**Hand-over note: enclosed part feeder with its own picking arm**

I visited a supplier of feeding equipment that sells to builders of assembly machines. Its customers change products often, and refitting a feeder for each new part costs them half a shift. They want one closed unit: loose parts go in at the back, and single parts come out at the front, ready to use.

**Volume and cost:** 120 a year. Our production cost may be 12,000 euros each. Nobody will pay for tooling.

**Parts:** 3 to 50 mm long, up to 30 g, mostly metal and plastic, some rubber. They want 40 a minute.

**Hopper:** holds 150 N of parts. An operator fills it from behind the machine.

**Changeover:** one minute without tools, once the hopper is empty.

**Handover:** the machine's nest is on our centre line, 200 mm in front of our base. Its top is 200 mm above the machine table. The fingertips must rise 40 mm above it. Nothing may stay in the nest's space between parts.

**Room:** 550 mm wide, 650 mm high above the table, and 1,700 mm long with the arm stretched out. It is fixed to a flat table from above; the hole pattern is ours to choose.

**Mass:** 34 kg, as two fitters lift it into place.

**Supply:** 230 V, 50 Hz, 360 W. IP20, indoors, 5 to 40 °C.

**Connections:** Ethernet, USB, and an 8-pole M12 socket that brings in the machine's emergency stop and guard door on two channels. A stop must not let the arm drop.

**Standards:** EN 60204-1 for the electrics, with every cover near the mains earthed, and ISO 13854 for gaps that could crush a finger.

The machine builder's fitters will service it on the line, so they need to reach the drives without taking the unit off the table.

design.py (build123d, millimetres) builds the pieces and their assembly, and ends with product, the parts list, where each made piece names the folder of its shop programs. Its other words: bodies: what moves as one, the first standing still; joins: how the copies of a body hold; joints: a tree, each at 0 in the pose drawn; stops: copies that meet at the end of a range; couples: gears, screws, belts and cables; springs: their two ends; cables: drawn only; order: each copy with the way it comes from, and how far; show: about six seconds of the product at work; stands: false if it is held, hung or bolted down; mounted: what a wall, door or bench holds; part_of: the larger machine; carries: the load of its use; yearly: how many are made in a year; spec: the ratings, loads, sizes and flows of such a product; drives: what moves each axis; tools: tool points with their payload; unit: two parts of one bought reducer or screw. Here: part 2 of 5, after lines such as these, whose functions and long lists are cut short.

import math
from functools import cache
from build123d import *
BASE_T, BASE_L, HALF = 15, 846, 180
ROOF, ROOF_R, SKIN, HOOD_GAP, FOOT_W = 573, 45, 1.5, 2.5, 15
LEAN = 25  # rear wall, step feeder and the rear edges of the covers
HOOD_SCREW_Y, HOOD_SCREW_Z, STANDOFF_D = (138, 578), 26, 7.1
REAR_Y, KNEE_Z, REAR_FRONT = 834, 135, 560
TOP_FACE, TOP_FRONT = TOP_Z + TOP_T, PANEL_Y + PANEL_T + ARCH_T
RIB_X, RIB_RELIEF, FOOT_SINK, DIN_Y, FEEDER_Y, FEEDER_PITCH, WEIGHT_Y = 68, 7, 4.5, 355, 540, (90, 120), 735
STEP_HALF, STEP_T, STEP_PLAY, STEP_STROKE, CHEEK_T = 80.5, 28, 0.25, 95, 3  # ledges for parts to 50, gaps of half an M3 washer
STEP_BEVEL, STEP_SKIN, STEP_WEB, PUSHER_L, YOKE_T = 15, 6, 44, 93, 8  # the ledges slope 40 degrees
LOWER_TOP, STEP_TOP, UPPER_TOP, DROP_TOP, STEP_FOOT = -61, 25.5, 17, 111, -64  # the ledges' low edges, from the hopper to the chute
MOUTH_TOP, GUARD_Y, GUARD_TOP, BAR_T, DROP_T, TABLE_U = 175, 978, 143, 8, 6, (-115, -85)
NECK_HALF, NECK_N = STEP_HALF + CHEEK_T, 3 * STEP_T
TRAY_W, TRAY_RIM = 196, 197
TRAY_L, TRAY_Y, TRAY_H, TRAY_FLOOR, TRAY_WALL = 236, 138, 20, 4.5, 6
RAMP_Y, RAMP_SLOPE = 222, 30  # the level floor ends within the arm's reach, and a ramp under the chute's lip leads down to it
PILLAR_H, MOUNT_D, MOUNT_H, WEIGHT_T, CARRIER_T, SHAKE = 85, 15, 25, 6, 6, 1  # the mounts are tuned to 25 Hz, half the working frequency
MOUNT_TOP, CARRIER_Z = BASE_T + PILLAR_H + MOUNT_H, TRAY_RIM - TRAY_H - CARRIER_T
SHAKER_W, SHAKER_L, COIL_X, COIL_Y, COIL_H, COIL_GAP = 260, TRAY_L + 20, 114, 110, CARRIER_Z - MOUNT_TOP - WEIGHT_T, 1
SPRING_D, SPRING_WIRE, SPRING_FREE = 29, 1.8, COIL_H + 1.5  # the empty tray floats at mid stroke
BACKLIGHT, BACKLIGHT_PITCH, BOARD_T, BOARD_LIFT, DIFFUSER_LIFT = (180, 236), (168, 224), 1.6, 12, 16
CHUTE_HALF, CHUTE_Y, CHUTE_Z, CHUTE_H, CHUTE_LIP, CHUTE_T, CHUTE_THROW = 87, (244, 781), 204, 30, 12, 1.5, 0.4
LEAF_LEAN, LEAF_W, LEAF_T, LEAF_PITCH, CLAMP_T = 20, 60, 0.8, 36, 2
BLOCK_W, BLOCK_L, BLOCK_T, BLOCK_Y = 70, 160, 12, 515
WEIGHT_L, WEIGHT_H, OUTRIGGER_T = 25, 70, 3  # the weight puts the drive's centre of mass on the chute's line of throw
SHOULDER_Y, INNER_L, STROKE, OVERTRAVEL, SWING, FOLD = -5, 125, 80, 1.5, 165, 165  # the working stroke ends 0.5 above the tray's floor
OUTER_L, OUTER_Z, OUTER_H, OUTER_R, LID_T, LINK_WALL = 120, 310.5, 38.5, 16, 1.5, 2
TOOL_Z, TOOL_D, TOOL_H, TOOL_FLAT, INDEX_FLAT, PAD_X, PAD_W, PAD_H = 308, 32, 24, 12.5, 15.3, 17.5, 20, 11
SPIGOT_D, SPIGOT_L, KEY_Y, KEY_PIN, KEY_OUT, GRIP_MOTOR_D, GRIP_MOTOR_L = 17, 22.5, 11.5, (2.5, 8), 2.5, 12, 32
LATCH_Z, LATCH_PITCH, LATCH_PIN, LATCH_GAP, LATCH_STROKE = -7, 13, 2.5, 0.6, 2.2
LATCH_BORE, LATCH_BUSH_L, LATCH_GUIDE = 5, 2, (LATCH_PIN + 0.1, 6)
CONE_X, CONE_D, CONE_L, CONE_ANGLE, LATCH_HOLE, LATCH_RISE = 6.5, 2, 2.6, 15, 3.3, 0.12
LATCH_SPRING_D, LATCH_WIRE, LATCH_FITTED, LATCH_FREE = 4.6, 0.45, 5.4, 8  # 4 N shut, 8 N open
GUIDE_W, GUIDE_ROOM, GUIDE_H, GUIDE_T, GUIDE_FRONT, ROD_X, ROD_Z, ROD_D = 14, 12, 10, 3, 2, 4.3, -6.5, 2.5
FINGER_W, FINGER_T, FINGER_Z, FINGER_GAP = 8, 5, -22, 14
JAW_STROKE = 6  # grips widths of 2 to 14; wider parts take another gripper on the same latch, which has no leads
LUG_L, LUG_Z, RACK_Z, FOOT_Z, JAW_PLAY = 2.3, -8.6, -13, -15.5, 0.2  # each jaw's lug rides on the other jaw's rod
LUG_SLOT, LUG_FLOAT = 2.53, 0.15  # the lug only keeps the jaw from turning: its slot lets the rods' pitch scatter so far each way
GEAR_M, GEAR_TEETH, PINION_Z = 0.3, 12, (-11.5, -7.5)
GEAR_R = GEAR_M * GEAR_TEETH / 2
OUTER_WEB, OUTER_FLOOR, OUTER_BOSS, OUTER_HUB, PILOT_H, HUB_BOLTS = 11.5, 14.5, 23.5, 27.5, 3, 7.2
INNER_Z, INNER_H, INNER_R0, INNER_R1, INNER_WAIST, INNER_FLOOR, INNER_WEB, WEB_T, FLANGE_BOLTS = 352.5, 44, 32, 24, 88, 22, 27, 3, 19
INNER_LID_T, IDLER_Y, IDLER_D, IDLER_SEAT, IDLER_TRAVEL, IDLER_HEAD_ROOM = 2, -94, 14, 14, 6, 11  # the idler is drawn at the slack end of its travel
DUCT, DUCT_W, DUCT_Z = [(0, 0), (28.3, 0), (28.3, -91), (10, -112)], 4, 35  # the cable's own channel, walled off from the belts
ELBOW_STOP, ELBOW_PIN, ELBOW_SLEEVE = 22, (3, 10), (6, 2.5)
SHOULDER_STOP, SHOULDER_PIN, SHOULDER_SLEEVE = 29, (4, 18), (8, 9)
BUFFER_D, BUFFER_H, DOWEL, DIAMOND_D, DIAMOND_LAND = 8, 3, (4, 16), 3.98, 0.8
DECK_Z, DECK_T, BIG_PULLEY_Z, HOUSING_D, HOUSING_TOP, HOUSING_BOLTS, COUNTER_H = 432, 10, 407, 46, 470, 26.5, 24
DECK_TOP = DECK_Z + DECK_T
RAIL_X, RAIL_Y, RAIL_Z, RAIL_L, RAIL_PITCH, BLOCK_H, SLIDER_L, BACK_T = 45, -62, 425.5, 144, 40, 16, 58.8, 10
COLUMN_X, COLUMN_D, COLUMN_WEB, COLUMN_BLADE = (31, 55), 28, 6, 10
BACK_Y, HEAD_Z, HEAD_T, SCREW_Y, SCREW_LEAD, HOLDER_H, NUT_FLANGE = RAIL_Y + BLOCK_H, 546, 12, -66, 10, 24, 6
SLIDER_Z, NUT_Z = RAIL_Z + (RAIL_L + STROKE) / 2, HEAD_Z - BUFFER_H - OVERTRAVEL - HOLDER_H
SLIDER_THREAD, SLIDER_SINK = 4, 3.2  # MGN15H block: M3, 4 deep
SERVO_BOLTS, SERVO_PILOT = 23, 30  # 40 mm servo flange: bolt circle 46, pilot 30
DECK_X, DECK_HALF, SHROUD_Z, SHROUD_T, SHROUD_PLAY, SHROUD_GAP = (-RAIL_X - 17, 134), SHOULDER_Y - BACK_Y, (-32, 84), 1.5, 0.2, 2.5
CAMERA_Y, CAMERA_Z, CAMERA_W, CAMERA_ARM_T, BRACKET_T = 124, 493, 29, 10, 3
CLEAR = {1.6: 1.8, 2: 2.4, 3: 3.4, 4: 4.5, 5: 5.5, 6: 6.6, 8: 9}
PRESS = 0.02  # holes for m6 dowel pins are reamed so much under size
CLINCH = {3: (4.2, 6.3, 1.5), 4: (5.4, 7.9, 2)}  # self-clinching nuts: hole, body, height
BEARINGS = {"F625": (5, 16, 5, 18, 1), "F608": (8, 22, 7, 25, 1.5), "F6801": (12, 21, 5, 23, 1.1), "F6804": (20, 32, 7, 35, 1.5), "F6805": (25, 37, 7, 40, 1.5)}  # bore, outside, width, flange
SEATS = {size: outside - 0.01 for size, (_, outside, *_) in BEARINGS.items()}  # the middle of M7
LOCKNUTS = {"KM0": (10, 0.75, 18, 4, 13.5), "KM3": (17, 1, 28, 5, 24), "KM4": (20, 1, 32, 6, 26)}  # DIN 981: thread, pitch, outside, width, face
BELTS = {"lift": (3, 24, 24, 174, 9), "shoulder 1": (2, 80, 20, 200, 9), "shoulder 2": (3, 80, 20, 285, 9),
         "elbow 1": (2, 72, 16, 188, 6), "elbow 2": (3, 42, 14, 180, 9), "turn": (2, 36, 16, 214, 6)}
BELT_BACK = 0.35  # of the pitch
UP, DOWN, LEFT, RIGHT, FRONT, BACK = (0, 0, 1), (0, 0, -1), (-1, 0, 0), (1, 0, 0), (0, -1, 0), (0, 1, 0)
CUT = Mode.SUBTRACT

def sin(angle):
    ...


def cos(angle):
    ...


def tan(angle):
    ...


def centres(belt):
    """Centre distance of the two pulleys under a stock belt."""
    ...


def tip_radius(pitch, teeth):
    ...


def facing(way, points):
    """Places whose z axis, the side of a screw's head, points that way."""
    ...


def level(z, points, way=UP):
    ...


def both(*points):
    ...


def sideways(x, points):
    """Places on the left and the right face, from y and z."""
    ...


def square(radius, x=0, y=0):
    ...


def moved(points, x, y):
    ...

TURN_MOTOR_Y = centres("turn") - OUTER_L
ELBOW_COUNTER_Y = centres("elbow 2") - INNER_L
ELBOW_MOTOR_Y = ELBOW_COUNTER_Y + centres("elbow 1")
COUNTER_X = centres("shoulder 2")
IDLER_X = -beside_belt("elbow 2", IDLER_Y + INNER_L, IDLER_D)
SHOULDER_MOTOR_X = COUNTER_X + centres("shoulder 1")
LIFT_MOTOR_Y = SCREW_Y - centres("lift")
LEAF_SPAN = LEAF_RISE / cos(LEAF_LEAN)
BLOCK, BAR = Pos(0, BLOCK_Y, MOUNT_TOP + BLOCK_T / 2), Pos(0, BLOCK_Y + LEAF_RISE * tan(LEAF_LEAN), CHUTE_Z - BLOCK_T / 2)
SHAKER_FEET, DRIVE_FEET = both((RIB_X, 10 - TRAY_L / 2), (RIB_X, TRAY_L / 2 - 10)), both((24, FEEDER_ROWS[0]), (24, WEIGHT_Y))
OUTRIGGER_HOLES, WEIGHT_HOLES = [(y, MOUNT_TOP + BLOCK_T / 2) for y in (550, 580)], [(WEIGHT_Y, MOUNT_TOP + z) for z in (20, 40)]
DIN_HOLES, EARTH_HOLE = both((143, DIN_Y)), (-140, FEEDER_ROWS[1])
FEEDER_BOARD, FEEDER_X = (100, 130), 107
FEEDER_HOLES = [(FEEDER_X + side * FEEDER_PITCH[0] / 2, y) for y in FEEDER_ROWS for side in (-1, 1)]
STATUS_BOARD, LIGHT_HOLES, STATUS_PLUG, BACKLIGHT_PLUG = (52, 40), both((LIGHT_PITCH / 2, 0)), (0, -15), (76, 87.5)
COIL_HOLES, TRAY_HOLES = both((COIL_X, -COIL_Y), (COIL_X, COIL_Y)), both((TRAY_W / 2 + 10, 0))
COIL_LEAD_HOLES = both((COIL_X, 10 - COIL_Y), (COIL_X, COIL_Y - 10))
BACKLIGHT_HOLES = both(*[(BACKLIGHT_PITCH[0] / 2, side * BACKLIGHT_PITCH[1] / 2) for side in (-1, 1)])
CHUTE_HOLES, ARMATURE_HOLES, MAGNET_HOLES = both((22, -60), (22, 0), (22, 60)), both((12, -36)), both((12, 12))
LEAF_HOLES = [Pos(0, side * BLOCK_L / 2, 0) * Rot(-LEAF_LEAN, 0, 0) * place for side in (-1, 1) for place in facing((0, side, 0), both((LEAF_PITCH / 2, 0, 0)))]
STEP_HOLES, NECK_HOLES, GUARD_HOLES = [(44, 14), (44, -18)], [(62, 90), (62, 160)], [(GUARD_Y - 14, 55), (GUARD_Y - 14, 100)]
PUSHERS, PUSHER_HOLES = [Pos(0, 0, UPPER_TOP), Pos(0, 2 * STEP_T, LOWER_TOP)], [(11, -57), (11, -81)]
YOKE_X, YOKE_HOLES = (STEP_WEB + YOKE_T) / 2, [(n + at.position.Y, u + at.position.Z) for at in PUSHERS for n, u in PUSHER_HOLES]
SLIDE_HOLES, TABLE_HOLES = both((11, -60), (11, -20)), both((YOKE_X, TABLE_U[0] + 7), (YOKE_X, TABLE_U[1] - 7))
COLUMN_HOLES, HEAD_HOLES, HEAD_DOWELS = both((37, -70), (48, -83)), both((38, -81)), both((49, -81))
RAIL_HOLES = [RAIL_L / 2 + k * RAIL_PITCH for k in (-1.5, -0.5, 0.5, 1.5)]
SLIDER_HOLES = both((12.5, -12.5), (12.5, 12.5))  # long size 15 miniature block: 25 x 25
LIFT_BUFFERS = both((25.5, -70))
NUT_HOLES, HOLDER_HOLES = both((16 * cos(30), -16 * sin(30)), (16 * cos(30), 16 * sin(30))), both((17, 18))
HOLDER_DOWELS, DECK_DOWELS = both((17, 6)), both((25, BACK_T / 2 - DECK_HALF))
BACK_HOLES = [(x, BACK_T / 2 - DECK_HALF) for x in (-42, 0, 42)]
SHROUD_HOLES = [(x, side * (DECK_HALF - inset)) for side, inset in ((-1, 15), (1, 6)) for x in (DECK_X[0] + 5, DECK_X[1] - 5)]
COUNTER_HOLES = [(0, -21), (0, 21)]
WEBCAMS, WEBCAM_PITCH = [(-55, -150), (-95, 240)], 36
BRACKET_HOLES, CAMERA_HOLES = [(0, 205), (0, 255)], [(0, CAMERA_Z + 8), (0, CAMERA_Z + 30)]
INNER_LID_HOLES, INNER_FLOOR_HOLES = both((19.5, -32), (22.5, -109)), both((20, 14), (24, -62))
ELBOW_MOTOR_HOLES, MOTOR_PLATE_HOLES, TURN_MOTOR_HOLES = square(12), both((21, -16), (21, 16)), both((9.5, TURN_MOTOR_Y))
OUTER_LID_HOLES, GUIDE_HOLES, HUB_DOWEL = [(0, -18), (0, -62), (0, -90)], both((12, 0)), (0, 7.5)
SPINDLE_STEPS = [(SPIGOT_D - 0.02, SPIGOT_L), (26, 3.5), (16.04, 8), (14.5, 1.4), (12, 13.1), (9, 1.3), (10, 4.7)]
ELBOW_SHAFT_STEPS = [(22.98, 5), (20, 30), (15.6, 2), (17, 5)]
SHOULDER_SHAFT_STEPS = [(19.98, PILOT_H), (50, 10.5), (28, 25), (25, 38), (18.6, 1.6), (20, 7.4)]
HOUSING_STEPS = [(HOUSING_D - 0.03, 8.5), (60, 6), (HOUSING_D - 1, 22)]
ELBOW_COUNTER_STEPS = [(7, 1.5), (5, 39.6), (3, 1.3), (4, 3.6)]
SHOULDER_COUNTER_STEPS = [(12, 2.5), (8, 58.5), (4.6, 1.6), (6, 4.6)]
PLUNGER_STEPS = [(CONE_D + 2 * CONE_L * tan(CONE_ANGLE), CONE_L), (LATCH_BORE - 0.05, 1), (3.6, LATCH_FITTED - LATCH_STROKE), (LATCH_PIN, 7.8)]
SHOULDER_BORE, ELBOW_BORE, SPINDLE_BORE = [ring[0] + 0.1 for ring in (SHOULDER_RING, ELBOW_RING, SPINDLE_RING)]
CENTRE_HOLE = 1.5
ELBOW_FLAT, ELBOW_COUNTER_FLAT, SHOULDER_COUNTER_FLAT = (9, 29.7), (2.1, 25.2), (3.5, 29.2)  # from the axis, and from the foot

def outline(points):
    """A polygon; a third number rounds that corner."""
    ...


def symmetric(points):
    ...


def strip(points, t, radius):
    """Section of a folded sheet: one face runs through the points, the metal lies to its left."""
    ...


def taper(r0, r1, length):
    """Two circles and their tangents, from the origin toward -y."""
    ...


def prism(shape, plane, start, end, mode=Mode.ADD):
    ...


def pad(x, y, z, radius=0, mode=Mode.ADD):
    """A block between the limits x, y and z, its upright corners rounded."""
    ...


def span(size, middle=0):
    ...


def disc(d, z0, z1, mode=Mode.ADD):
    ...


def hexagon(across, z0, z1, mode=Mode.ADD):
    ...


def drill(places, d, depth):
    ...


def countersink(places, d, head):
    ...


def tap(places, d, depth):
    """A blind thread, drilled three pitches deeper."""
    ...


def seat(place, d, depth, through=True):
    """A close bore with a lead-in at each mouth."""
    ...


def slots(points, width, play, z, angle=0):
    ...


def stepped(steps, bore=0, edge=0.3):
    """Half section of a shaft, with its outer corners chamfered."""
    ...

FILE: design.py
def ledge(half, front, back, foot, top):
    """A step's block, its top bevelled so that parts slide toward the wall."""
    prism(outline([(front, foot), (back, foot), (back, top + (back - front) * tan(STEP_BEVEL)), (front, top)]), Plane.YZ, -half, half)


def make_fixed_step():
    skin, end, low = 2 * STEP_T - STEP_SKIN, STEP_HALF - 18, STEP_HOLES[1][1] - 10
    with BuildPart() as part:
        ledge(STEP_HALF, STEP_T, 2 * STEP_T, STEP_FOOT, STEP_TOP)
        prism(symmetric([(HALF, -HALF), (HALF, low), (end, low), (end, STEP_TOP - 12, 6.5)]), Plane.XZ, -skin, 0, CUT)
        drill(sideways(STEP_HALF, STEP_HOLES), 3.3, 16)
    return part.part


def make_pusher():
    """A ledge, a skin that keeps parts from falling behind it, and a web between the yokes."""
    back = STEP_T - STEP_PLAY
    with BuildPart() as part:
        ledge(STEP_HALF - STEP_PLAY, STEP_PLAY, back, -PUSHER_L, 0)
        for side in (-1, 1):
            prism(outline([(side * STEP_WEB / 2, -HALF), (side * HALF, -HALF), (side * HALF, -8), (side * STEP_WEB / 2, -8, 6.5)]), Plane.XZ, STEP_SKIN - back, 0, CUT)
        tap(sideways(STEP_WEB / 2, PUSHER_HOLES), 5, 14)
    return part.part


def make_step_yoke():
    """It joins both pushers round the foot of the fixed step."""
    inner, notch = STEP_T - STEP_SKIN - 2 * STEP_PLAY, STEP_FOOT - STEP_STROKE - 1
    outer, bench = inner + 2 * STEP_T, lambda n: (n, (3 - KNEE_Z - n * sin(LEAN)) / cos(LEAN))
    with BuildPart() as part:
        prism(outline([(STEP_PLAY, UPPER_TOP - 48, 3), (STEP_PLAY, TABLE_U[0] - 5), (*bench(28), 10), (*bench(62), 6), (outer, notch, 6), (outer, LOWER_TOP - 48, 3),
                       (2 * STEP_T + 1, LOWER_TOP - 48, 3), (2 * STEP_T + 1, notch, 3), (2 * STEP_T - STEP_SKIN - 2, notch, 3), (2 * STEP_T - STEP_SKIN - 2, notch + 20, 6),
                       (inner, UPPER_TOP - PUSHER_L - 4, 6), (inner, UPPER_TOP - 48, 3)]), Plane.YZ, *span(YOKE_T))
        drill(facing(RIGHT, [(YOKE_T / 2, n, u) for n, u in YOKE_HOLES]), CLEAR[5], YOKE_T)
        tap(facing(FRONT, [(0, STEP_PLAY, u) for x, u in TABLE_HOLES if x > 0]), 4, 9)
    return part.part


def make_step_guard():
    half = NECK_HALF + SKIN
    with BuildPart() as part:
        prism(strip([(half, GUARD_Y - 24), (half, GUARD_Y + SKIN), (-half, GUARD_Y + SKIN), (-half, GUARD_Y - 24)], SKIN, SKIN), Plane.XY, 2, GUARD_TOP)
        prism(outline([(GUARD_Y - 24, GUARD_TOP - 12), (GUARD_Y - 2, GUARD_TOP), (GUARD_Y - 24, GUARD_TOP)]), Plane.YZ, -half, half, CUT)
        drill(sideways(half, GUARD_HOLES), CLEAR[3], SKIN)
    return part.part


# ---- Dosing chute and shaker
def make_chute():
    (front, rear), top, end = CHUTE_Y, CHUTE_H, CHUTE_Y[1] - 4.5
    with BuildPart() as part:
        prism(strip([(-CHUTE_HALF, top), (-CHUTE_HALF, 0), (CHUTE_HALF, 0), (CHUTE_HALF, top)], CHUTE_T, CHUTE_T), Plane.XZ, -end, -front)
        prism(strip([(end, 0), (rear, 0), (rear, CHUTE_LIP)], CHUTE_T, CHUTE_T), Plane.YZ, *span(2 * CHUTE_HALF - 7))
        for y, low, back in ((front, 5, 25), (end, CHUTE_LIP, -6)):
            prism(outline([(y, low), (y, top), (y + back, top)]), Plane.YZ, -CHUTE_HALF, CHUTE_HALF, CUT)
        holes = level(CHUTE_T, moved(CHUTE_HOLES, 0, BAR.position.Y))
        drill(holes, 4, CHUTE_T)
        countersink(holes, 4, 6.7)
    return part.part


def leaning_bar(width):
    shift = BLOCK_T / 2 * tan(LEAF_LEAN)
    prism(outline([(y * BLOCK_L / 2 + z * shift, z * BLOCK_T / 2) for y, z in ((-1, -1), (1, -1), (1, 1), (-1, 1))]), Plane.YZ, *span(width))
    tap(LEAF_HOLES, 4, 7.5)


def make_drive_block():
    with BuildPart() as part:
        leaning_bar(BLOCK_W)
        drill(level(BLOCK_T / 2, moved(DRIVE_FEET[:2], 0, -BLOCK_Y)), 5, BLOCK_T)
        tap(sideways(BLOCK_W / 2, [(y - BLOCK_Y, 0) for y, _ in OUTRIGGER_HOLES]), 5, 11)
        drill(level(BLOCK_T / 2, MAGNET_HOLES), CLEAR[4], BLOCK_T)
    return part.part


def make_outrigger():
    front, rear = OUTRIGGER_HOLES[0][0] - 10, WEIGHT_Y + WEIGHT_L / 2
    with BuildPart() as part:
        prism(outline([(front, 0, 3), (rear, 0, 3), (rear, 50, 3), (rear - WEIGHT_L, 50, 10), (front, 18, 3)]), Plane.YZ, *span(OUTRIGGER_T))
        drill(facing(RIGHT, [(OUTRIGGER_T / 2, y, z - MOUNT_TOP) for y, z in OUTRIGGER_HOLES + WEIGHT_HOLES]), CLEAR[5], OUTRIGGER_T)
    return part.part


def make_chute_weight():
    with BuildPart() as part:
        pad(span(BLOCK_W), span(WEIGHT_L), (0, WEIGHT_H))
        tap(level(0, moved(DRIVE_FEET[2:], 0, -WEIGHT_Y), DOWN), 5, 10)
        tap(sideways(BLOCK_W / 2, [(0, z - MOUNT_TOP) for _, z in WEIGHT_HOLES]), 5, 11)
    return part.part


def make_chute_bar():
    with BuildPart() as part:
        leaning_bar(LEAF_W)
        drill(level(BLOCK_T / 2, CHUTE_HOLES), 3, BLOCK_T)
        countersink(level(BLOCK_T / 2, CHUTE_HOLES), 3, 4)
        drill(level(BLOCK_T / 2, ARMATURE_HOLES), CLEAR[4], BLOCK_T)
        countersink(level(BLOCK_T / 2, ARMATURE_HOLES), CLEAR[4], 9)
    return part.part


def make_leaf_spring():
    with BuildPart() as part:
        pad(span(LEAF_W), (-6, LEAF_SPAN + 5), (0, LEAF_T), 2)
        drill(level(LEAF_T, both((LEAF_PITCH / 2, 0), (LEAF_PITCH / 2, LEAF_SPAN))), CLEAR[4], LEAF_T)
    return part.part


def make_leaf_clamp():
    with BuildPart() as part:
        pad(span(LEAF_W), span(9), (0, CLAMP_T), 2)
        drill(level(CLAMP_T, both((LEAF_PITCH / 2, 0))), CLEAR[4], CLAMP_T)
    return part.part


def make_counterweight():
    with BuildPart() as part:
        pad(span(SHAKER_W), span(SHAKER_L), (0, WEIGHT_T), 15)
        pad(span(204), span(TRAY_L - 48), (0, WEIGHT_T), 15, CUT)
        drill(level(WEIGHT_T, SHAKER_FEET + COIL_HOLES + COIL_LEAD_HOLES), CLEAR[5], WEIGHT_T)
        drill(level(WEIGHT_T, BACKLIGHT_HOLES), 3, WEIGHT_T)
    return part.part


def make_tray_carrier():
    with BuildPart() as part:
        pad(span(SHAKER_W), span(SHAKER_L), (0, CARRIER_T), 15)
        pad(span(TRAY_W - 2 * TRAY_WALL), span(TRAY_L - 2 * TRAY_WALL), (0, CARRIER_T), 6, CUT)
        slots(both((COIL_X - 3, -54), (COIL_X - 3, 54)), 18, 26, (0, CARRIER_T), 90)
        drill(level(CARRIER_T, COIL_HOLES), CLEAR[5], CARRIER_T)
        drill(level(CARRIER_T, TRAY_HOLES), 4, CARRIER_T)
    return part.part


def make_tray():
    x, y, ear = TRAY_W / 2, TRAY_L / 2, TRAY_W / 2 + 19
    with BuildPart() as part:
        pad(span(TRAY_W), span(TRAY_L), (0, TRAY_H), 12)
        prism(symmetric([(x, -y, 12), (x, -14, 8.5), (ear, -14, 6), (ear, 14, 6), (x, 14, 8.5), (x, y, 12)]), Plane.XY, 0, 6)
        with BuildPart(mode=CUT):
            prism(symmetric([(x - TRAY_WALL, TRAY_WALL - y, 8.5), (x - TRAY_WALL, y)]), Plane.XY, TRAY_FLOOR, TRAY_H)
            split(bisect_by=Plane((0, RAMP_Y - TRAY_Y, TRAY_FLOOR), z_dir=(0, -sin(RAMP_SLOPE), cos(RAMP_SLOPE))))
        drill(level(6, TRAY_HOLES), CLEAR[4], 6)
    return part.part


def make_shaker_spring():
    with BuildPart() as part:
        disc(SPRING_D, 0, COIL_H)
        disc(SPRING_D - 2 * SPRING_WIRE, 0, COIL_H, CUT)
    return part.part


def flat_panel(size, t, holes):
    with BuildPart() as part:
        pad(span(size[0]), span(size[1]), (0, t), 3)
        drill(level(t, holes), 3.2, t)
    return part.part


def make_diffuser():
    with BuildPart() as part:
        pad(span(BACKLIGHT[0]), span(BACKLIGHT[1]), (0, 3), 3)
        drill(level(3, BACKLIGHT_HOLES), 4, 3)
    return part.part


def make_backlight_board():
    return flat_panel(BACKLIGHT, BOARD_T, BACKLIGHT_HOLES)


def make_feeder_board():
    return flat_panel(FEEDER_BOARD, BOARD_T, moved(FEEDER_HOLES, -FEEDER_X, -FEEDER_Y))


def make_status_board():
    return flat_panel(STATUS_BOARD, BOARD_T, LIGHT_HOLES)


# ---- Lift and carriage
def make_lift_column():
    """Both rails' seats are milled in one pass; the right rail lies against a shoulder."""
    (inner, outer), front, step, top = COLUMN_X, RAIL_Y - COLUMN_D, HEAD_Z - TOP_FACE, RAIL_Z + RAIL_L - TOP_FACE
    with BuildPart() as part:
        pad(span(2 * outer), (front, RAIL_Y), (0, top))
        pad((inner, RAIL_X - 7.5), (RAIL_Y, RAIL_Y + 2), (0, top))
        pad(span(2 * inner), (front + COLUMN_WEB, BACK_Y), (0, top), mode=CUT)
        pad(span(2 * outer), (front, RAIL_Y - COLUMN_BLADE), (step, top), mode=CUT)
        tap(level(0, COLUMN_HOLES, DOWN) + level(step, HEAD_HOLES), 5, 14.5)
        drill(level(step, HEAD_DOWELS), DOWEL[0] - PRESS, DOWEL[1] / 2 + 1)
        tap(facing(BACK, both(*[(RAIL_X, RAIL_Y, RAIL_Z - TOP_FACE + z) for z in RAIL_HOLES[:-1]])), 3, 8)
        drill(facing(BACK, both((RAIL_X, RAIL_Y, RAIL_Z - TOP_FACE + RAIL_HOLES[-1]))), 3, COLUMN_BLADE)
    return part.part


def make_lift_head():
    front, wing, half = RAIL_Y - COLUMN_D, RAIL_Y - COLUMN_BLADE - 1.5, COLUMN_X[0] - 1.5
    with BuildPart() as part:
        prism(symmetric([(25, LIFT_MOTOR_Y - 24, 6), (25, front, 6.5), (COLUMN_X[1], front, 3), (COLUMN_X[1], wing, 3), (half, wing, 3.5), (half, RAIL_Y, 3), (12, SCREW_Y + 17, 6)]), Plane.XY, 0, HEAD_T)
        seat(Pos(0, SCREW_Y, HEAD_T), SEATS["F608"], HEAD_T)
        slots([(0, LIFT_MOTOR_Y)], SERVO_PILOT + 0.2, 1, (0, HEAD_T), 90)
        slots(square(SERVO_BOLTS, 0, LIFT_MOTOR_Y), CLEAR[4], 1, (0, HEAD_T), 90)
        drill(level(HEAD_T, HEAD_HOLES), CLEAR[5], HEAD_T)
        drill(level(HEAD_T, HEAD_DOWELS), DOWEL[0], HEAD_T)
        tap(level(0, LIFT_BUFFERS, DOWN), 3, 7)
    return part.part


def make_nut_holder():
    """Its wings meet the buffers."""
    back, wing = BACK_Y - SCREW_Y, COLUMN_X[0] - 1
    with BuildPart() as part:
        prism(symmetric([(wing, -16, 3), (wing, 2, 3), (22, 10, 6), (22, back, 2)]), Plane.XY, 0, HOLDER_H)
        seat(Rot(180, 0, 0), 24, HOLDER_H)
        tap(level(0, NUT_HOLES, DOWN), 4, 10)
        tap(facing(BACK, [(x, back, z) for x, z in HOLDER_HOLES]), 4, 8)
        drill(facing(BACK, [(x, back, z) for x, z in HOLDER_DOWELS]), DOWEL[0], DOWEL[1] - BACK_T + 0.5)
    return part.part


def make_carriage_plate():
    half, top = -DECK_X[0], SLIDER_Z + 22 - DECK_TOP
    with BuildPart() as part:
        prism(symmetric([(half, 0), (half, top, 4)]), Plane.XZ, -BACK_T, 0)
        prism(symmetric([(34, 22, 7), (34, 64, 7)]), Plane.XZ, -BACK_T, 0, CUT)
        holes = facing(BACK, [(side * RAIL_X + x, BACK_T, SLIDER_Z - DECK_TOP + z) for side in (-1, 1) for x, z in SLIDER_HOLES])
        drill(holes, CLEAR[3], BACK_T)
        drill(holes, 6.5, SLIDER_SINK)
        drill(facing(BACK, [(x, BACK_T, NUT_Z - DECK_TOP + z) for x, z in HOLDER_HOLES]), CLEAR[4], BACK_T)
        drill(facing(BACK, [(x, BACK_T, NUT_Z - DECK_TOP + z) for x, z in HOLDER_DOWELS]), DOWEL[0] - PRESS, BACK_T)
        tap(level(0, moved(BACK_HOLES, 0, DECK_HALF), DOWN), 5, 12)
        drill(level(0, moved(DECK_DOWELS, 0, DECK_HALF), DOWN), DOWEL[0], DOWEL[1] - DECK_T + 1)
    return part.part


def make_carriage_deck():
    with BuildPart() as part:
        pad(DECK_X, span(2 * DECK_HALF), (0, DECK_T), 2)
        pad((DECK_X[0] + 8, -34), (-18, 26), (0, DECK_T), 7, CUT)
        seat(Pos(0, 0, DECK_T), HOUSING_D, DECK_T)
        slots([(COUNTER_X, 0)], 27, 1, (0, DECK_T))
        slots([(SHOULDER_MOTOR_X, 0)], SERVO_PILOT + 0.2, 1.5, (0, DECK_T))
        slots(square(SERVO_BOLTS, SHOULDER_MOTOR_X), CLEAR[4], 1.5, (0, DECK_T))
        drill(level(DECK_T, BACK_HOLES), CLEAR[5], DECK_T)
        drill(level(DECK_T, [(COUNTER_X, y) for _, y in COUNTER_HOLES]), 5, DECK_T)
        drill(level(DECK_T, square(HOUSING_BOLTS) + SHROUD_HOLES), 3, DECK_T)
        drill(level(DECK_T, [(0, SHOULDER_STOP)] + DECK_DOWELS), DOWEL[0] - PRESS, DECK_T)
    return part.part


def shroud(side):
    """One half of the tub round the carriage, which covers the shoulder's belts and shows the window a smooth wall."""
    (low, high), floor, room = SHROUD_Z, SHROUD_Z[0] + SHROUD_T, DECK_HALF + SHROUD_PLAY
    left, right, holes = DECK_X[0] - SHROUD_PLAY, DECK_X[1] + SHROUD_PLAY, [(x, y) for x, y in SHROUD_HOLES if y * side > 0]
    pad((left - SHROUD_T, right + SHROUD_T), span(2 * (room + SHROUD_T)), SHROUD_Z, SHROUD_T)
    pad((left, right), span(2 * room), (floor, high), mode=CUT)
    for (x, y), wall in zip(holes, (left, right)):
        pad(sorted((wall, x - math.copysign(4, wall))), span(9, y), (floor, 0))
    pad(span(2 * HALF), sorted((side * SHROUD_PLAY, -side * HALF)), SHROUD_Z, mode=CUT)
    drill(level(floor, [(0, 0)]), SHOULDER_SHAFT_STEPS[1][0] + 3, SHROUD_T)
    drill(level(floor, square(SERVO_BOLTS, SHOULDER_MOTOR_X)), 6, SHROUD_T)  # a key reaches the servo's screws
    drill(level(0, holes), CLEAR[3], -low)
    countersink(level(low, holes, DOWN), CLEAR[3], 6.7)


def make_carriage_guard_front():
    with BuildPart() as part:
        shroud(-1)
        pad(span(-2 * DECK_X[0]), (-HALF, -DECK_HALF), (SLIDER_Z - SLIDER_L / 2 - DECK_Z - 3, SHROUD_Z[1]), mode=CUT)
    return part.part


def make_carriage_guard_rear():
    with BuildPart() as part:
        shroud(1)
        drill(facing(LEFT, [(DECK_X[0] - SHROUD_PLAY - SHROUD_T, y, SHROUD_Z[1] - 6) for y in (5, 12)]), 3.5, SHROUD_T)  # for the cables' tie
    return part.part


def make_shoulder_housing():
    pilot, flange, boss = [length for _, length in HOUSING_STEPS]
    with BuildPart() as part:
        revolve(stepped(HOUSING_STEPS), Axis.Z)
        seat(Pos(0, 0, pilot + flange + boss), SEATS["F6805"], pilot + flange + boss)
        drill(level(pilot + flange, square(HOUSING_BOLTS)), CLEAR[3], flange)
    return part.part


def make_countershaft_block():
    with BuildPart() as part:
        pad(span(30), span(54), (0, 8), 5)
        disc(30 - 1, 8, COUNTER_H)
        seat(Pos(0, 0, COUNTER_H), SEATS["F608"], COUNTER_H)
        slots(COUNTER_HOLES, CLEAR[5], 1, (0, 8))
    return part.part


def shaft_flat(flat, steps):
    pad((flat[0], 20), span(40), (flat[1], sum(length for _, length in steps)), mode=CUT)


def centre_hole(steps):
    with Locations((0, 0, sum(length for _, length in steps))):
        Cone(0, CENTRE_HOLE / 2, CENTRE_HOLE / 2 / tan(30), align=(Align.CENTER, Align.CENTER, Align.MAX), mode=CUT)


def make_shoulder_shaft():
    with BuildPart() as part:
        revolve(stepped(SHOULDER_SHAFT_STEPS, SHOULDER_BORE), Axis.Z)
        drill(level(PILOT_H + SHOULDER_SHAFT_STEPS[1][1], square(FLANGE_BOLTS)), CLEAR[4], SHOULDER_SHAFT_STEPS[1][1])
    return part.part

def make_shoulder_countershaft():
    with BuildPart() as part:
        revolve(stepped(SHOULDER_COUNTER_STEPS), Axis.Z)
        shaft_flat(SHOULDER_COUNTER_FLAT, SHOULDER_COUNTER_STEPS)
        centre_hole(SHOULDER_COUNTER_STEPS)
    return part.part


# ---- Links
def inner_outline():
    lean = math.degrees(math.asin((INNER_R0 - INNER_R1) / (INNER_L - INNER_WAIST)))
    corner = (INNER_R0, -INNER_WAIST - INNER_R0 * tan(lean / 2), INNER_R0)
    with BuildSketch(mode=Mode.PRIVATE) as sketch:
        Circle(INNER_R0)
        add(symmetric([(INNER_R0, 0), corner, (INNER_R1 * cos(lean), -INNER_L - INNER_R1 * sin(lean))]))
        with Locations((0, -INNER_L)):
            Circle(INNER_R1)
    return sketch.face()


def make_inner_link():
    web, wheel = INNER_WEB + WEB_T, tip_radius(*BELTS["elbow 1"][:2]) + 2.3
    with BuildPart() as part:
        prism(inner_outline(), Plane.XY, 0, INNER_H)
        # From above: the rooms of both belts and of the idler, and the cable's duct
        prism(Pos(0, ELBOW_COUNTER_Y) * Rot(0, 0, 180) * taper(wheel, 9, centres("elbow 1")), Plane.XY, web + 3, INNER_H, CUT)
        with BuildSketch(Plane.XY.offset(INNER_FLOOR)):
            add(Pos(0, -INNER_L) * Rot(0, 0, 180) * taper(INNER_R1 - LINK_WALL, 14, centres("elbow 2")))
            with Locations((IDLER_X / 2, IDLER_Y)):
                SlotCenterToCenter(-IDLER_X, IDLER_D + 1.5)
        extrude(amount=INNER_H, mode=CUT)
        prism(strip(DUCT, DUCT_W / 2, 9.5) + strip(DUCT[::-1], DUCT_W / 2, 7.5), Plane.XY, DUCT_Z, INNER_H, CUT)
        slots([(0, ELBOW_MOTOR_Y)], 16, 1, (web, INNER_H), 90)
        # From below: the motor's room, and a pocket under the idler
        prism(symmetric([(INNER_R0 - LINK_WALL, ELBOW_MOTOR_Y - 23, 6), (INNER_R0 - LINK_WALL, 6, 6), (12, 6), (12, 24, 6)]), Plane.XY, 0, web, CUT)
        for side in (-1, 1):
            pad(sorted((side * 12, side * 26)), (IDLER_Y - 8, IDLER_Y + 24), (0, IDLER_SEAT), 5.5, CUT)
        seat(Pos(0, -INNER_L, INNER_FLOOR), SEATS["F6804"], INNER_FLOOR)
        seat(Pos(0, ELBOW_COUNTER_Y, INNER_FLOOR), SEATS["F625"], INNER_FLOOR)
        seat(Pos(0, 0, INNER_H), 20, PILOT_H + 0.5, through=False)
        drill(level(INNER_H, [(0, 0)]), 14, INNER_H)  # the cables' way
        for width, z in ((IDLER_HEAD_ROOM, (0, IDLER_SEAT)), (CLEAR[3], (IDLER_SEAT, INNER_FLOOR))):  # for the head and the shank of the idler's screw
            slots([(IDLER_X + IDLER_TRAVEL / 2, IDLER_Y)], width, IDLER_TRAVEL / 2, z)
        tap(level(INNER_H, square(FLANGE_BOLTS)), 4, 9)
        tap(level(INNER_H, INNER_LID_HOLES) + level(0, INNER_FLOOR_HOLES, DOWN) + level(web, moved(MOTOR_PLATE_HOLES, 0, ELBOW_MOTOR_Y), DOWN), 3, 7)
        drill(level(0, [(0, ELBOW_STOP - INNER_L)], DOWN), ELBOW_PIN[0] - PRESS, ELBOW_PIN[1] - ELBOW_SLEEVE[1])
    return part.part


def make_motor_plate():
    """It slides with the motor to tension the first belt, and is locked from below."""
    with BuildPart() as part:
        pad(span(54), span(43), (0, WEB_T), 6)
        drill(level(WEB_T, [(0, 0)]), 14, WEB_T)
        drill(level(WEB_T, ELBOW_MOTOR_HOLES), CLEAR[3], WEB_T)
        countersink(level(WEB_T, ELBOW_MOTOR_HOLES), CLEAR[3], 6.7)
        slots(MOTOR_PLATE_HOLES, CLEAR[3], 1, (0, WEB_T), 90)
    return part.part


def make_inner_lid():
    with BuildPart() as part:
        with BuildSketch():
            add(inner_outline())
            Circle(SHOULDER_SHAFT_STEPS[1][0] / 2 + 0.5, mode=CUT)
            with Locations((0, 24)):
                Rectangle(80, 40, mode=CUT)
        extrude(amount=INNER_LID_T)
        drill(level(INNER_LID_T, INNER_LID_HOLES), CLEAR[3], INNER_LID_T)
        countersink(level(INNER_LID_T, INNER_LID_HOLES), CLEAR[3], 6.7)  # these heads pass under the carriage's guard
    return part.part


def make_motor_lid():
    with BuildPart() as part:
        prism(inner_outline(), Plane.XY, 0, INNER_LID_T)
        pad(span(80), (-INNER_L - INNER_R1, -68), (0, INNER_LID_T), mode=CUT)
        drill(level(0, INNER_FLOOR_HOLES, DOWN), CLEAR[3], INNER_LID_T)
        countersink(level(0, INNER_FLOOR_HOLES, DOWN), CLEAR[3], 6.7)  # the outer link passes under these heads
    return part.part


def make_elbow_countershaft():
    with BuildPart() as part:
        revolve(stepped(ELBOW_COUNTER_STEPS), Axis.Z)
        shaft_flat(ELBOW_COUNTER_FLAT, ELBOW_COUNTER_STEPS)
        centre_hole(ELBOW_COUNTER_STEPS)
    return part.part


def make_elbow_shaft():
    with BuildPart() as part:
        revolve(stepped(ELBOW_SHAFT_STEPS, ELBOW_BORE), Axis.Z)
        shaft_flat(ELBOW_FLAT, ELBOW_SHAFT_STEPS)
        tap(level(0, square(HUB_BOLTS), DOWN), 3, 7.5)
        drill(level(0, [HUB_DOWEL], DOWN), KEY_PIN[0], KEY_PIN[1] / 2)
    return part.part


def make_outer_link():
    room = OUTER_R - LINK_WALL
    with BuildPart() as part:
        prism(taper(OUTER_R, OUTER_R, OUTER_L), Plane.XY, 0, OUTER_H)
        prism(symmetric([(room, -26, 3.5), (room, -OUTER_L)]), Plane.XY, OUTER_BOSS, OUTER_H, CUT)
        drill(level(OUTER_H, [(0, -OUTER_L)]), 2 * room, OUTER_H - OUTER_BOSS)
        pad(span(2 * room), (-104, -26), (OUTER_FLOOR, OUTER_H), 3.5, CUT)
        # The belt's room, the hub and the cable way under it
        prism(taper(room, room, OUTER_L), Plane.XY, 0, OUTER_WEB, CUT)
        prism(symmetric([(room, 0), (room, -30, 3.5)]), Plane.XY, 0, OUTER_HUB, CUT)
        disc(2 * room, 0, OUTER_HUB, CUT)
        for hole, height in zip(OUTER_LID_HOLES, (OUTER_HUB, OUTER_WEB, OUTER_WEB)):
            with Locations(hole):
                disc(7, 0, height)
        seat(Pos(0, -OUTER_L, OUTER_BOSS), SEATS["F6801"], OUTER_BOSS - OUTER_WEB)
        seat(Pos(0, 0, OUTER_H), 23, PILOT_H, through=False)
        drill(level(OUTER_H, [(0, 0)]), ELBOW_BORE, OUTER_H)
        drill(level(OUTER_H - PILOT_H, [HUB_DOWEL]), KEY_PIN[0] - PRESS, KEY_PIN[1] / 2 + 0.5)
        drill(level(OUTER_H, square(HUB_BOLTS)), CLEAR[3], OUTER_H - OUTER_HUB)
        drill(level(OUTER_H, [(0, -ELBOW_STOP)]), ELBOW_PIN[0] - PRESS, ELBOW_PIN[1] - ELBOW_SLEEVE[1])
        slots([(0, TURN_MOTOR_Y)], 14, 0.75, (OUTER_WEB, OUTER_FLOOR), 90)
        slots(TURN_MOTOR_HOLES, CLEAR[2], 0.75, (OUTER_WEB, OUTER_FLOOR), 90)
        tap(level(0, OUTER_LID_HOLES, DOWN), 3, 7)
    return part.part


def make_outer_lid():
    with BuildPart() as part:
        prism(taper(OUTER_R, OUTER_R, OUTER_L), Plane.XY, 0, LID_T)
        drill(level(LID_T, [(0, -OUTER_L)]), SPINDLE_STEPS[1][0] + 1, LID_T)
        drill(level(LID_T, OUTER_LID_HOLES), CLEAR[3], LID_T)
    return part.part


# Half of the keyway through the spindle's flange, from its lead-in up
KEYWAY = [(KEY_PIN[0] / 2 + 0.01 + flare, SPIGOT_L + z) for flare, z in ((0.6, -2), (0.6, 0), (0, 0.8), (0, 5.5))]
KEYWAY_FLOOR = KEY_Y - KEY_PIN[0] / 2 - 0.5


def make_tool_spindle():
    """The grip motor stays in its spigot when the gripper is changed."""
    with BuildPart() as part:
        revolve(stepped(SPINDLE_STEPS, SPINDLE_BORE), Axis.Z)
        disc(GRIP_MOTOR_D, 0, GRIP_MOTOR_L + 0.5, CUT)
        with Locations((0, 0, GRIP_MOTOR_L + 0.5)):
            Cone(GRIP_MOTOR_D / 2, 0, GRIP_MOTOR_D / 2 * tan(20), align=(Align.CENTER, Align.CENTER, Align.MIN), mode=CUT)
        drill(facing(LEFT, [(-SPIGOT_D / 2, 0, SPIGOT_L + LATCH_Z + LATCH_RISE)]), LATCH_HOLE, SPIGOT_D / 2)
        prism(symmetric(KEYWAY), Plane.XZ, -TOOL_D, -KEYWAY_FLOOR, CUT)
    return part.part


# ---- Gripper
def make_tool_body():
    with BuildPart() as part:
        with BuildSketch():
            Circle(TOOL_D / 2)
            RectangleRounded(PAD_X, PAD_W, 1, align=(Align.MAX, Align.CENTER))
            fillet([v for v in vertices() if abs(abs(v.Y) - PAD_W / 2) < 0.01 and abs(v.X) < PAD_X - 2], 3.5)
        extrude(amount=-TOOL_H)
        with BuildSketch(Plane.XY.offset(-PAD_H)):
            Circle(TOOL_D)
            Circle(TOOL_D / 2, mode=CUT)
        extrude(amount=PAD_H - TOOL_H, mode=CUT)
        pad(span(2 * TOOL_D), (-TOOL_D, -TOOL_FLAT), (-TOOL_H, -TOOL_H / 2), mode=CUT)
        pad(span(2 * TOOL_D), (-TOOL_D, -INDEX_FLAT), (-TOOL_H, 0), mode=CUT)
        seat(Pos(0, 0, 0), SPIGOT_D, TOOL_H)
        drill(facing(LEFT, [(-PAD_X, side * LATCH_PITCH / 2, LATCH_Z) for side in (-1, 1)]), *LATCH_GUIDE)
        drill(facing(LEFT, [(-PAD_X, 0, LATCH_Z)]), LATCH_BORE, PAD_X)
        drill(level(0, [(0, KEY_Y)]), KEY_PIN[0] - PRESS, KEY_PIN[1] - KEY_OUT)
        tap(level(-TOOL_H, GUIDE_HOLES, DOWN), 2, 6.5)
    return part.part


def make_latch():
    with BuildPart() as part:
        pad(span(5), span(18), (0, 3), 1)
        drill(level(3, [(0, k * LATCH_PITCH / 2) for k in (-1, 0, 1)]), LATCH_PIN - PRESS, 3)
    return part.part


def make_latch_plunger():
    with BuildPart() as part:
        with Locations((0, 0, CONE_L / 2)):
            Cone(CONE_D / 2, PLUNGER_STEPS[0][0] / 2, CONE_L)
        revolve(Pos(0, 0, CONE_L) * stepped(PLUNGER_STEPS[1:], edge=0.1), Axis.Z)
    return part.part


def make_latch_spring():
    with BuildPart() as part:
        disc(LATCH_SPRING_D, 0, LATCH_FITTED)
        disc(LATCH_SPRING_D - 2 * LATCH_WIRE, 0, LATCH_FITTED, CUT)
    return part.part


def make_index_plate():
    with BuildPart() as part:
        pad(span(6), span(11), (0, 1), 0.5)
    return part.part


def make_jaw_guide():
    x, front, rear = GUIDE_W / 2, -GUIDE_ROOM - GUIDE_FRONT, GUIDE_ROOM + GUIDE_T
    with BuildPart() as part:
        prism(symmetric([(x, front), (x, -3.5, 3.5), (15, -3.5, 3), (15, 3.5, 3), (x, 3.5, 3.5), (x, rear)]), Plane.XY, -GUIDE_T, 0)
        for ends in ((front, -GUIDE_ROOM), (GUIDE_ROOM, rear)):
            pad(span(GUIDE_W), ends, (-GUIDE_H, -GUIDE_T))
        disc(SPIGOT_D - 0.03, 0, 1.2)  # centres the racks on the pinion
        drill(level(1.2, [(0, 0)]), 5, GUIDE_T + 1.2)
        drill(level(0, GUIDE_HOLES), CLEAR[2], GUIDE_T)
        drill(facing(FRONT, both((ROD_X, front, ROD_Z))), ROD_D, GUIDE_FRONT)
        drill(facing(BACK, both((ROD_X, rear, ROD_Z))), 2, GUIDE_T)
    return part.part


RACK_GAPS = [k * math.pi * GEAR_M for k in range(-7, 3)]


def jaw_blank():
    """The front jaw, from its outer end: the lug for the other rod, the finger, the block on its own rod, and the rack's bar."""
    top, outer, tip, foot, half = -GUIDE_T - JAW_PLAY, GUIDE_W / 2 - 0.4, GEAR_R - GEAR_M, RACK_Z - JAW_PLAY, FINGER_W / 2
    finger = [(outer, top), (outer, FOOT_Z), (half, FOOT_Z, 1.6), (half, FINGER_Z), (-half, FINGER_Z), (-half, foot), (tip, foot, 1.6)]
    prism(outline(finger + [(tip, LUG_Z, 1.6), (-outer, LUG_Z), (-outer, top)]), Plane.XZ, GUIDE_ROOM - LUG_L, GUIDE_ROOM)
    prism(outline(finger + [(tip, top)]), Plane.XZ, FINGER_GAP / 2, FINGER_GAP / 2 + FINGER_T)
    pad((tip, outer), (-GUIDE_ROOM, GUIDE_ROOM - 2 * JAW_STROKE - LUG_L), (RACK_Z, top))
    pad((tip, outer), (-GUIDE_ROOM, RACK_GAPS[-1] + 0.7), (RACK_Z, LUG_Z - JAW_PLAY))
    drill(facing(FRONT, [(ROD_X, -GUIDE_ROOM, ROD_Z)]), ROD_D, 2 * GUIDE_ROOM)


def make_jaw():
    tip, floor, half = GEAR_R - GEAR_M, GEAR_R + 1.25 * GEAR_M, math.pi * GEAR_M / 4 + 0.015
    mouth, root = half + GEAR_M * tan(20), half - 1.25 * GEAR_M * tan(20)
    with BuildPart() as part:
        jaw_blank()
        with BuildSketch(Plane.XZ.offset(GUIDE_ROOM)):
            with Locations((-ROD_X, ROD_Z)):
                SlotCenterToCenter(2 * LUG_FLOAT, LUG_SLOT)
        extrude(amount=-LUG_L, mode=CUT)
        for y in RACK_GAPS:
            prism(outline([(tip, y - mouth), (floor, y - root), (floor, y + root), (tip, y + mouth)]), Plane.XY, RACK_Z, 0, CUT)
    return part.part


HEADS = {"ISO4762": {1.6: 3, 2: 3.8, 3: 5.5, 4: 7, 5: 8.5, 6: 10, 8: 13}, "ISO7380": {3: 5.7, 4: 7.6, 5: 9.5, 8: 14}, "ISO10642": {3: 6.7, 4: 9, 5: 11.2}}
NUTS = {"ISO4032 M4": (4, 7, 3.2), "ISO4035 M4": (4, 7, 2), "ISO4035 M6": (6, 10, 3)}


@cache
def standard(name):
    kind, size = name.split()
    d, length = ([float(number) for number in size.lstrip("M").split("x")] + [0])[:2]
    r, head = d / 2, HEADS.get(kind, {}).get(d, 0) / 2
    shank = [(0, -length), (0.8 * r, -length), (r, 0.2 * r - length)]
    with BuildPart() as part:
        if name in NUTS:
            hexagon(NUTS[name][1], 0, NUTS[name][2])
            disc(d, 0, d, CUT)
        elif kind == "ISO2338":
            revolve(stepped([(d, length)], edge=0.1 * d), Axis.Z)
        elif kind == "CLINCH":
            shank, body, height = CLINCH[d]
            disc(shank, -0.9, 0)
            disc(body, 0, height)
            disc(d, -0.9, height, CUT)
        elif kind == "STANDOFF":
            revolve(stepped([(STANDOFF_D, length)], d, 0.1), Axis.Z)
        else:
            top = {"ISO4762": [(r, 0), (head, 0), (head, d, 0.1 * d), (0, d)], "ISO10642": [(r, r - head), (head, 0), (0, 0)], "ISO4026": [(r, 0), (0, 0)],
                   "ISO7380": [(r, 0), (head, 0), (head, 0.1 * d), (0.6 * head, 0.55 * d, 0.4 * d), (0, 0.55 * d)], "TAPPING": [(r, 0), (4, 0), (4, 3.4, 1.5), (0, 3.4)]}[kind]
            revolve(Plane.XZ * outline(shank + top), Axis.Z)
            hexagon({"ISO4762": 0.8, "ISO4026": 0.5}.get(kind, 0.62) * d, top[-1][1] - 0.4 * d, top[-1][1], CUT)
    return part.part


def make_knob_screw(d, length, head, height):
    with BuildPart() as part:
        disc(head, 0, height)
        fillet(part.edges().sort_by(Axis.Z)[-1], head / 12)
        disc(d, -length, 0)
    return part.part


@cache
def make_ring(size, outer):
    """One ring of a flanged ball bearing, the flange on top; balls and seals are left out."""
    bore, outside, width, flange, lip = BEARINGS[size]
    split = bore + 0.32 * (outside - bore)
    with BuildPart() as part:
        revolve(stepped([(outside, width - lip), (flange, lip)], split + 0.5, 0.2) if outer else stepped([(split, width)], bore, 0.3), Axis.Z)
    return part.part


def make_locknut(size):
    d, _, outside, width, face = LOCKNUTS[size]
    with BuildPart() as part:
        revolve(stepped([(face, 0.5), (outside, width - 0.5)], d), Axis.Z)
        with PolarLocations(outside / 2, 4):
            pad(span(4), span(4), (0, width), mode=CUT)
    return part.part


def make_pulley(belt, wheel, bore, flat=0, hub=None, set_screw=None, recess=None):
    """Flanged timing pulley from z = 0 up, its hub (diameter, length) below and a recess for its nut on top; flat: a D bore; set_screw: its height."""
    pitch, *teeth, _, width = BELTS[belt]
    radius, height = tip_radius(pitch, teeth[wheel]), width + 2
    with BuildPart() as part:
        with BuildSketch(Plane.XY.offset(0.75)):
            Circle(radius)
            with PolarLocations(radius - 0.08 * pitch, teeth[wheel]):
                Circle(0.29 * pitch, mode=CUT)
        extrude(amount=height - 1.5)
        for z in (0, height - 0.75):
            disc(2 * radius + 3, z, z + 0.75)
        if hub:
            disc(hub[0], -hub[1], 0)
        with BuildSketch():
            Circle(bore / 2)
            if flat:
                split(bisect_by=Plane.YZ.offset(flat), keep=Keep.BOTTOM)
        extrude(amount=20, both=True, mode=CUT)
        if recess:
            disc(recess[0], height - recess[1], height, CUT)
        if set_screw:
            drill(facing(RIGHT, [(20, 0, set_screw)]), 3, 20)
    return part.part


def make_shoulder_pulley():
    with BuildPart() as part:
        add(make_pulley("shoulder 2", 0, SHOULDER_SHAFT_STEPS[2][0] + 0.04, recess=(48, 4)))
        drill(level(7, square(FLANGE_BOLTS)), CLEAR[4], 7)
        drill(level(11, [(0, -SHOULDER_STOP)]), SHOULDER_PIN[0] - PRESS, 11)
    return part.part


def make_belt(belt):
    """From its large pulley toward -y."""
    pitch, large, small, _, width = BELTS[belt]
    radii, back = [tip_radius(pitch, teeth) for teeth in (large, small)], BELT_BACK * pitch
    with BuildPart() as part:
        prism(taper(radii[0] + back, radii[1] + back, centres(belt)), Plane.XY, 1, 1 + width)
        prism(taper(*radii, centres(belt)), Plane.XY, 1, 1 + width, CUT)
    return part.part


def make_servo(length):
    with BuildPart() as part:
        pad(span(40), span(40), (-length + 24, 0), 3)
        pad(span(38), span(38), (-length, -length + 24), 8)  # encoder
        pad((20, 29), span(18), (-length + 8, -length + 44), 2)  # sockets
        disc(SERVO_PILOT, 0, 2.5)
        disc(8.1, -30, 2.5, CUT)
        drill(level(0, square(SERVO_BOLTS)), 4, 10)
    return part.part


def make_round_motor(d, length, shaft, holes=()):
    with BuildPart() as part:
        revolve(Plane.XZ * outline([(0, 0), (d / 2, 0), (d / 2, -length, 1), (0, -length)]), Axis.Z)
        disc(shaft + 0.1, -10, 0, CUT)
        if holes:
            drill(level(0, holes), 3, 6.5)
    return part.part


def make_turn_motor():
    """It lies along the link; its bevel head turns the shaft through a right angle."""
    with BuildPart() as part:
        pad(span(24), span(16), (-4, 0), 2)
        pad(span(16), (-8, 12), (-16, 0), 1)
        with Locations(Pos(0, 0, -8) * Rot(-90, 0, 0)):
            disc(15.9, 12, 62)  # planetary stages, motor and encoder
        pad((-13, -6), (48, 58), (-12, -4), 1)  # socket
        disc(4.1, -10, 0, CUT)
        drill(level(0, both((9.5, 0))), 2, 4)
    return part.part


def make_slip_ring(d, length, stub, rise):
    """Its leads turn the rotor, whose stub stands on z = 0 and is drawn in one with the capsule"""
    with BuildPart() as part:
        revolve(Pos(0, 0, -length) * stepped([(d, length), (stub, rise)]), Axis.Z)
    return part.part


def make_motor_shaft(d, inside, length, flat):
    with BuildPart() as part:
        disc(d, -inside, length)
        pad((flat, d), span(d), (length / 9, length), mode=CUT)
    return part.part


def make_pinion():
    base, half = GEAR_R * cos(20), 90 / GEAR_TEETH - 0.5 + math.degrees(tan(20)) - 20
    flank = [(GEAR_R - 1.25 * GEAR_M, half - 1.5)] + [(base / cos(a), half - math.degrees(tan(a)) + a) for a in (0, 20, 29, 36)]
    tooth, height = [(r, -a) for r, a in flank] + flank[::-1], PINION_Z[1] - PINION_Z[0]
    with BuildPart() as part:
        prism(outline([(r * cos(a + k * 360 / GEAR_TEETH), r * sin(a + k * 360 / GEAR_TEETH)) for k in range(GEAR_TEETH) for r, a in tooth]), Plane.XY, 0, height)
        with BuildSketch():
            Circle(1.54 / 2)
            split(bisect_by=Plane.YZ.offset(0.52), keep=Keep.BOTTOM)
        extrude(amount=height, mode=CUT)
    return part.part


def make_guide_rod():
    steps = [(2, GUIDE_T), (ROD_D - 0.02, 2 * GUIDE_ROOM + GUIDE_FRONT), (5.4, 2)]
    top = sum(length for _, length in steps)
    with BuildPart() as part:
        revolve(stepped(steps, edge=0.2), Axis.Z)
        hexagon(2, top - 1.4, top, CUT)
    return part.part


def rail_section(play):
    return symmetric([(7.5 + play, 0), (7.5 + play, 5.5 + play), (6 + play, 6.5), (6 + play, 7), (7.5 + play, 8 - play), (7.5 + play, 10 + play)])


def make_rail():
    with BuildPart() as part:
        prism(rail_section(0), Plane.XY, 0, RAIL_L)
        holes = facing(BACK, [(0, 10, z) for z in RAIL_HOLES])
        drill(holes, 3.5, 10)
        drill(holes, 6, 4.5)
    return part.part


def make_rail_block():
    with BuildPart() as part:
        pad(span(32), (4, BLOCK_H), span(SLIDER_L - 15.4))
        pad(span(31.4), (4, BLOCK_H - 0.3), span(SLIDER_L))  # end caps with wipers
        prism(rail_section(0.03), Plane.XY, *span(SLIDER_L), CUT)
        drill(facing(BACK, [(x, BLOCK_H, z) for x, z in SLIDER_HOLES]), 3, SLIDER_THREAD)
    return part.part


BALL_SCREW_STEPS = [(12, 115.5), (8, 22), (6, 4.5)]


def make_ball_screw():
    with BuildPart() as part:
        revolve(stepped(BALL_SCREW_STEPS), Axis.Z)
        shaft_flat((3.5, BALL_SCREW_STEPS[0][1] + HEAD_T + 2.8), BALL_SCREW_STEPS)
    return part.part


def make_ball_nut():
    with BuildPart() as part:
        disc(40, -NUT_FLANGE, 0)
        pad(span(42), span(30), (-NUT_FLANGE, 0), mode=Mode.INTERSECT)
        disc(23.98, 0, HOLDER_H)
        disc(12.06, -NUT_FLANGE, HOLDER_H, CUT)
        drill(level(0, NUT_HOLES), CLEAR[4], NUT_FLANGE)
    return part.part


def make_dowel(d, length):
    with BuildPart() as part:
        revolve(stepped([(d, length)]), Axis.Z)
    return part.part


def make_diamond_pin():
    """The second pin of a pair. Its locating half touches on two lands only, so the pitch of the holes may scatter."""
    d, length = DOWEL
    with BuildPart() as part:
        revolve(stepped([(DIAMOND_D, length / 2), (d, length / 2)]), Axis.Z)
        for side in (-1, 1):
            prism(outline([(side * x, y) for x, y in ((DIAMOND_LAND / 2, -d / 2), (d, -d / 2), (d, d / 2), (DIAMOND_LAND / 2, d / 2), (d / 2 - 0.4, 0))]), Plane.XY, 0, length / 2, CUT)
    return part.part


def make_buffer():
    with BuildPart() as part:
        disc(BUFFER_D, 0, BUFFER_H)
        disc(3, -5, 0)
    return part.part


def make_spacer(d, across, height, stud, depth, round_body=False):
    """Male below, female above."""
    with BuildPart() as part:
        (disc if round_body else hexagon)(across, 0, height)
        disc(d, -stud, 0)
        disc(d, height - depth, height, CUT)
    return part.part


def make_bush(outside, bore, height):
    with BuildPart() as part:
        revolve(stepped([(outside, height)], bore, 0.1), Axis.Z)
    return part.part


def make_idler():
    """Its roller is drawn in one with its stud"""
    with BuildPart() as part:
        revolve(stepped([(8, 2.5), (IDLER_D, 10)]), Axis.Z)
        disc(3, 0, 8, CUT)
    return part.part


def make_voice_coil():
    """It has no bearing: the springs alone guide the tray, which is free to rock and sway."""
    with BuildPart() as part:
        revolve(stepped([(SPRING_D - 4, 4), (SPRING_D - 6, COIL_H - 12)]), Axis.Z)
        disc(10 + 2 * COIL_GAP, 12, COIL_H, CUT)
        disc(15 + 2 * COIL_GAP, 12, 16 + 2 * SHAKE, CUT)
        disc(5, 0, 7.5, CUT)
    return part.part


def make_coil_plunger():
    with BuildPart() as part:
        disc(15, 12 + SHAKE, 16 + SHAKE)
        disc(10, 16 + SHAKE, COIL_H - 4)
        disc(SPRING_D - 4, COIL_H - 4, COIL_H)
        disc(5, COIL_H - 7.5, COIL_H, CUT)
    return part.part


def make_chute_magnet():
    with BuildPart() as part:
        pad(span(40), (-6, 30), (0, 40))
        pad(span(52), (0, 24), (12, 36), 6)  # winding
        drill(level(0, MAGNET_HOLES, DOWN), 4, 10)
    return part.part


def make_armature():
    with BuildPart() as part:
        pad(span(40), span(9, ARMATURE_HOLES[0][1]), (-47, 0))
        drill(level(0, ARMATURE_HOLES), 4, 10)
    return part.part


def slide_tongue(play):
    return symmetric([(3 + play, -8.5), (3 + play, -14 + play), (6 + play, -14 + play), (6 + play, -20 - play)])


def make_step_slide():
    with BuildPart() as part:
        pad(span(36), (-26, -9), (TABLE_U[0] - 8, 62), 2)
        pad(span(36), (-48, -26), (14, 62), 4)  # motor
        prism(slide_tongue(0.05), Plane.XY, TABLE_U[0], TABLE_U[1] + STEP_STROKE, CUT)
        drill(facing(FRONT, [(x, -26, u) for x, u in SLIDE_HOLES]), 4, 7.5)
    return part.part


def make_step_carriage():
    with BuildPart() as part:
        pad(span(64), (-8.5, STEP_PLAY), TABLE_U)
        prism(slide_tongue(0), Plane.XY, *TABLE_U)
        drill(facing(FRONT, [(x, -8.5, u) for x, u in TABLE_HOLES]), CLEAR[4], 9)
    return part.part


def make_din_rail():
    with BuildPart() as part:
        prism(strip([(-17.5, 6.5), (-13.5, 6.5), (-13.5, 0), (13.5, 0), (13.5, 6.5), (17.5, 6.5)], 1, 0.4), Plane.YZ, -150, 150)
        drill(level(1, [(x, 0) for x, _ in DIN_HOLES]), 5.2, 1)
    return part.part


def terminal_places(width):
    count = int(width / 5.5)
    return [5 * k - 2.5 * (count - 1) for k in range(count)]


def make_din_module(width, length, height):
    """Clips on the 35 mm rail to EN 60715; terminals on both shoulders."""
    with BuildPart() as part:
        prism(symmetric([(length / 2, 4.5), (length / 2, height - 14), (length / 2 - 12, height - 14), (length / 2 - 12, height, 2)]), Plane.YZ, *span(width))
        prism(symmetric([(18, 4.5), (16.9, 6.2), (16.9, 6.5), (17.55, 6.5), (17.55, 7.5)]), Plane.YZ, *span(width), CUT)
        drill(level(height - 14, [(x, side * (length / 2 - 6)) for x in terminal_places(width) for side in (-1, 1)]), 3.5, 3)
    return part.part


def make_servo_drive(pitch, height):
    with BuildPart() as part:
        pad(span(26), span(pitch + 12), (0, 3), 2)
        pad(span(26), span(pitch - 14), (3, height), 2)
        for k in (-1, 0, 1):
            pad(span(9), span(pitch / 5, k * (pitch - 14) / 3), (height, height + 8))  # plugs: supply, bus and stop, motor
        drill(level(3, [(0, side * pitch / 2) for side in (-1, 1)]), CLEAR[4], 3)
    return part.part


def make_camera():
    with BuildPart() as part:
        pad(span(CAMERA_W), span(CAMERA_W), (0, 42), 2)
        pad(span(14), span(10), (42, 48))  # socket
        disc(25.4, 0, 4.5, CUT)  # C-mount
        drill(facing(BACK, [(x, CAMERA_W / 2, z - CAMERA_Z) for x, z in CAMERA_HOLES]), 3, 6.5)
    return part.part


def make_lens():
    with BuildPart() as part:
        disc(28, -38, 0)
        disc(25.4, 0, 3.8)  # C-mount
        disc(25.5, -38, -34, CUT)  # filter thread M25.5 x 0.5
    return part.part


def make_ring_light():
    with BuildPart() as part:
        revolve(Plane.XZ * outline([(11, 3.5), (12.75, 3.5), (12.75, 0), (45, 0, 2), (45, -16), (40, -16), (11, -3)]), Axis.Z)
    return part.part


def make_webcam():
    with BuildPart() as part:
        pad(span(WEBCAM_PITCH + 8), span(12), (0, 2), 3)
        pad(span(26), span(26), (0, 22), 3)
        disc(14, -6, 0)
        drill(level(2, both((WEBCAM_PITCH / 2, 0))), CLEAR[3], 2)
    return part.part
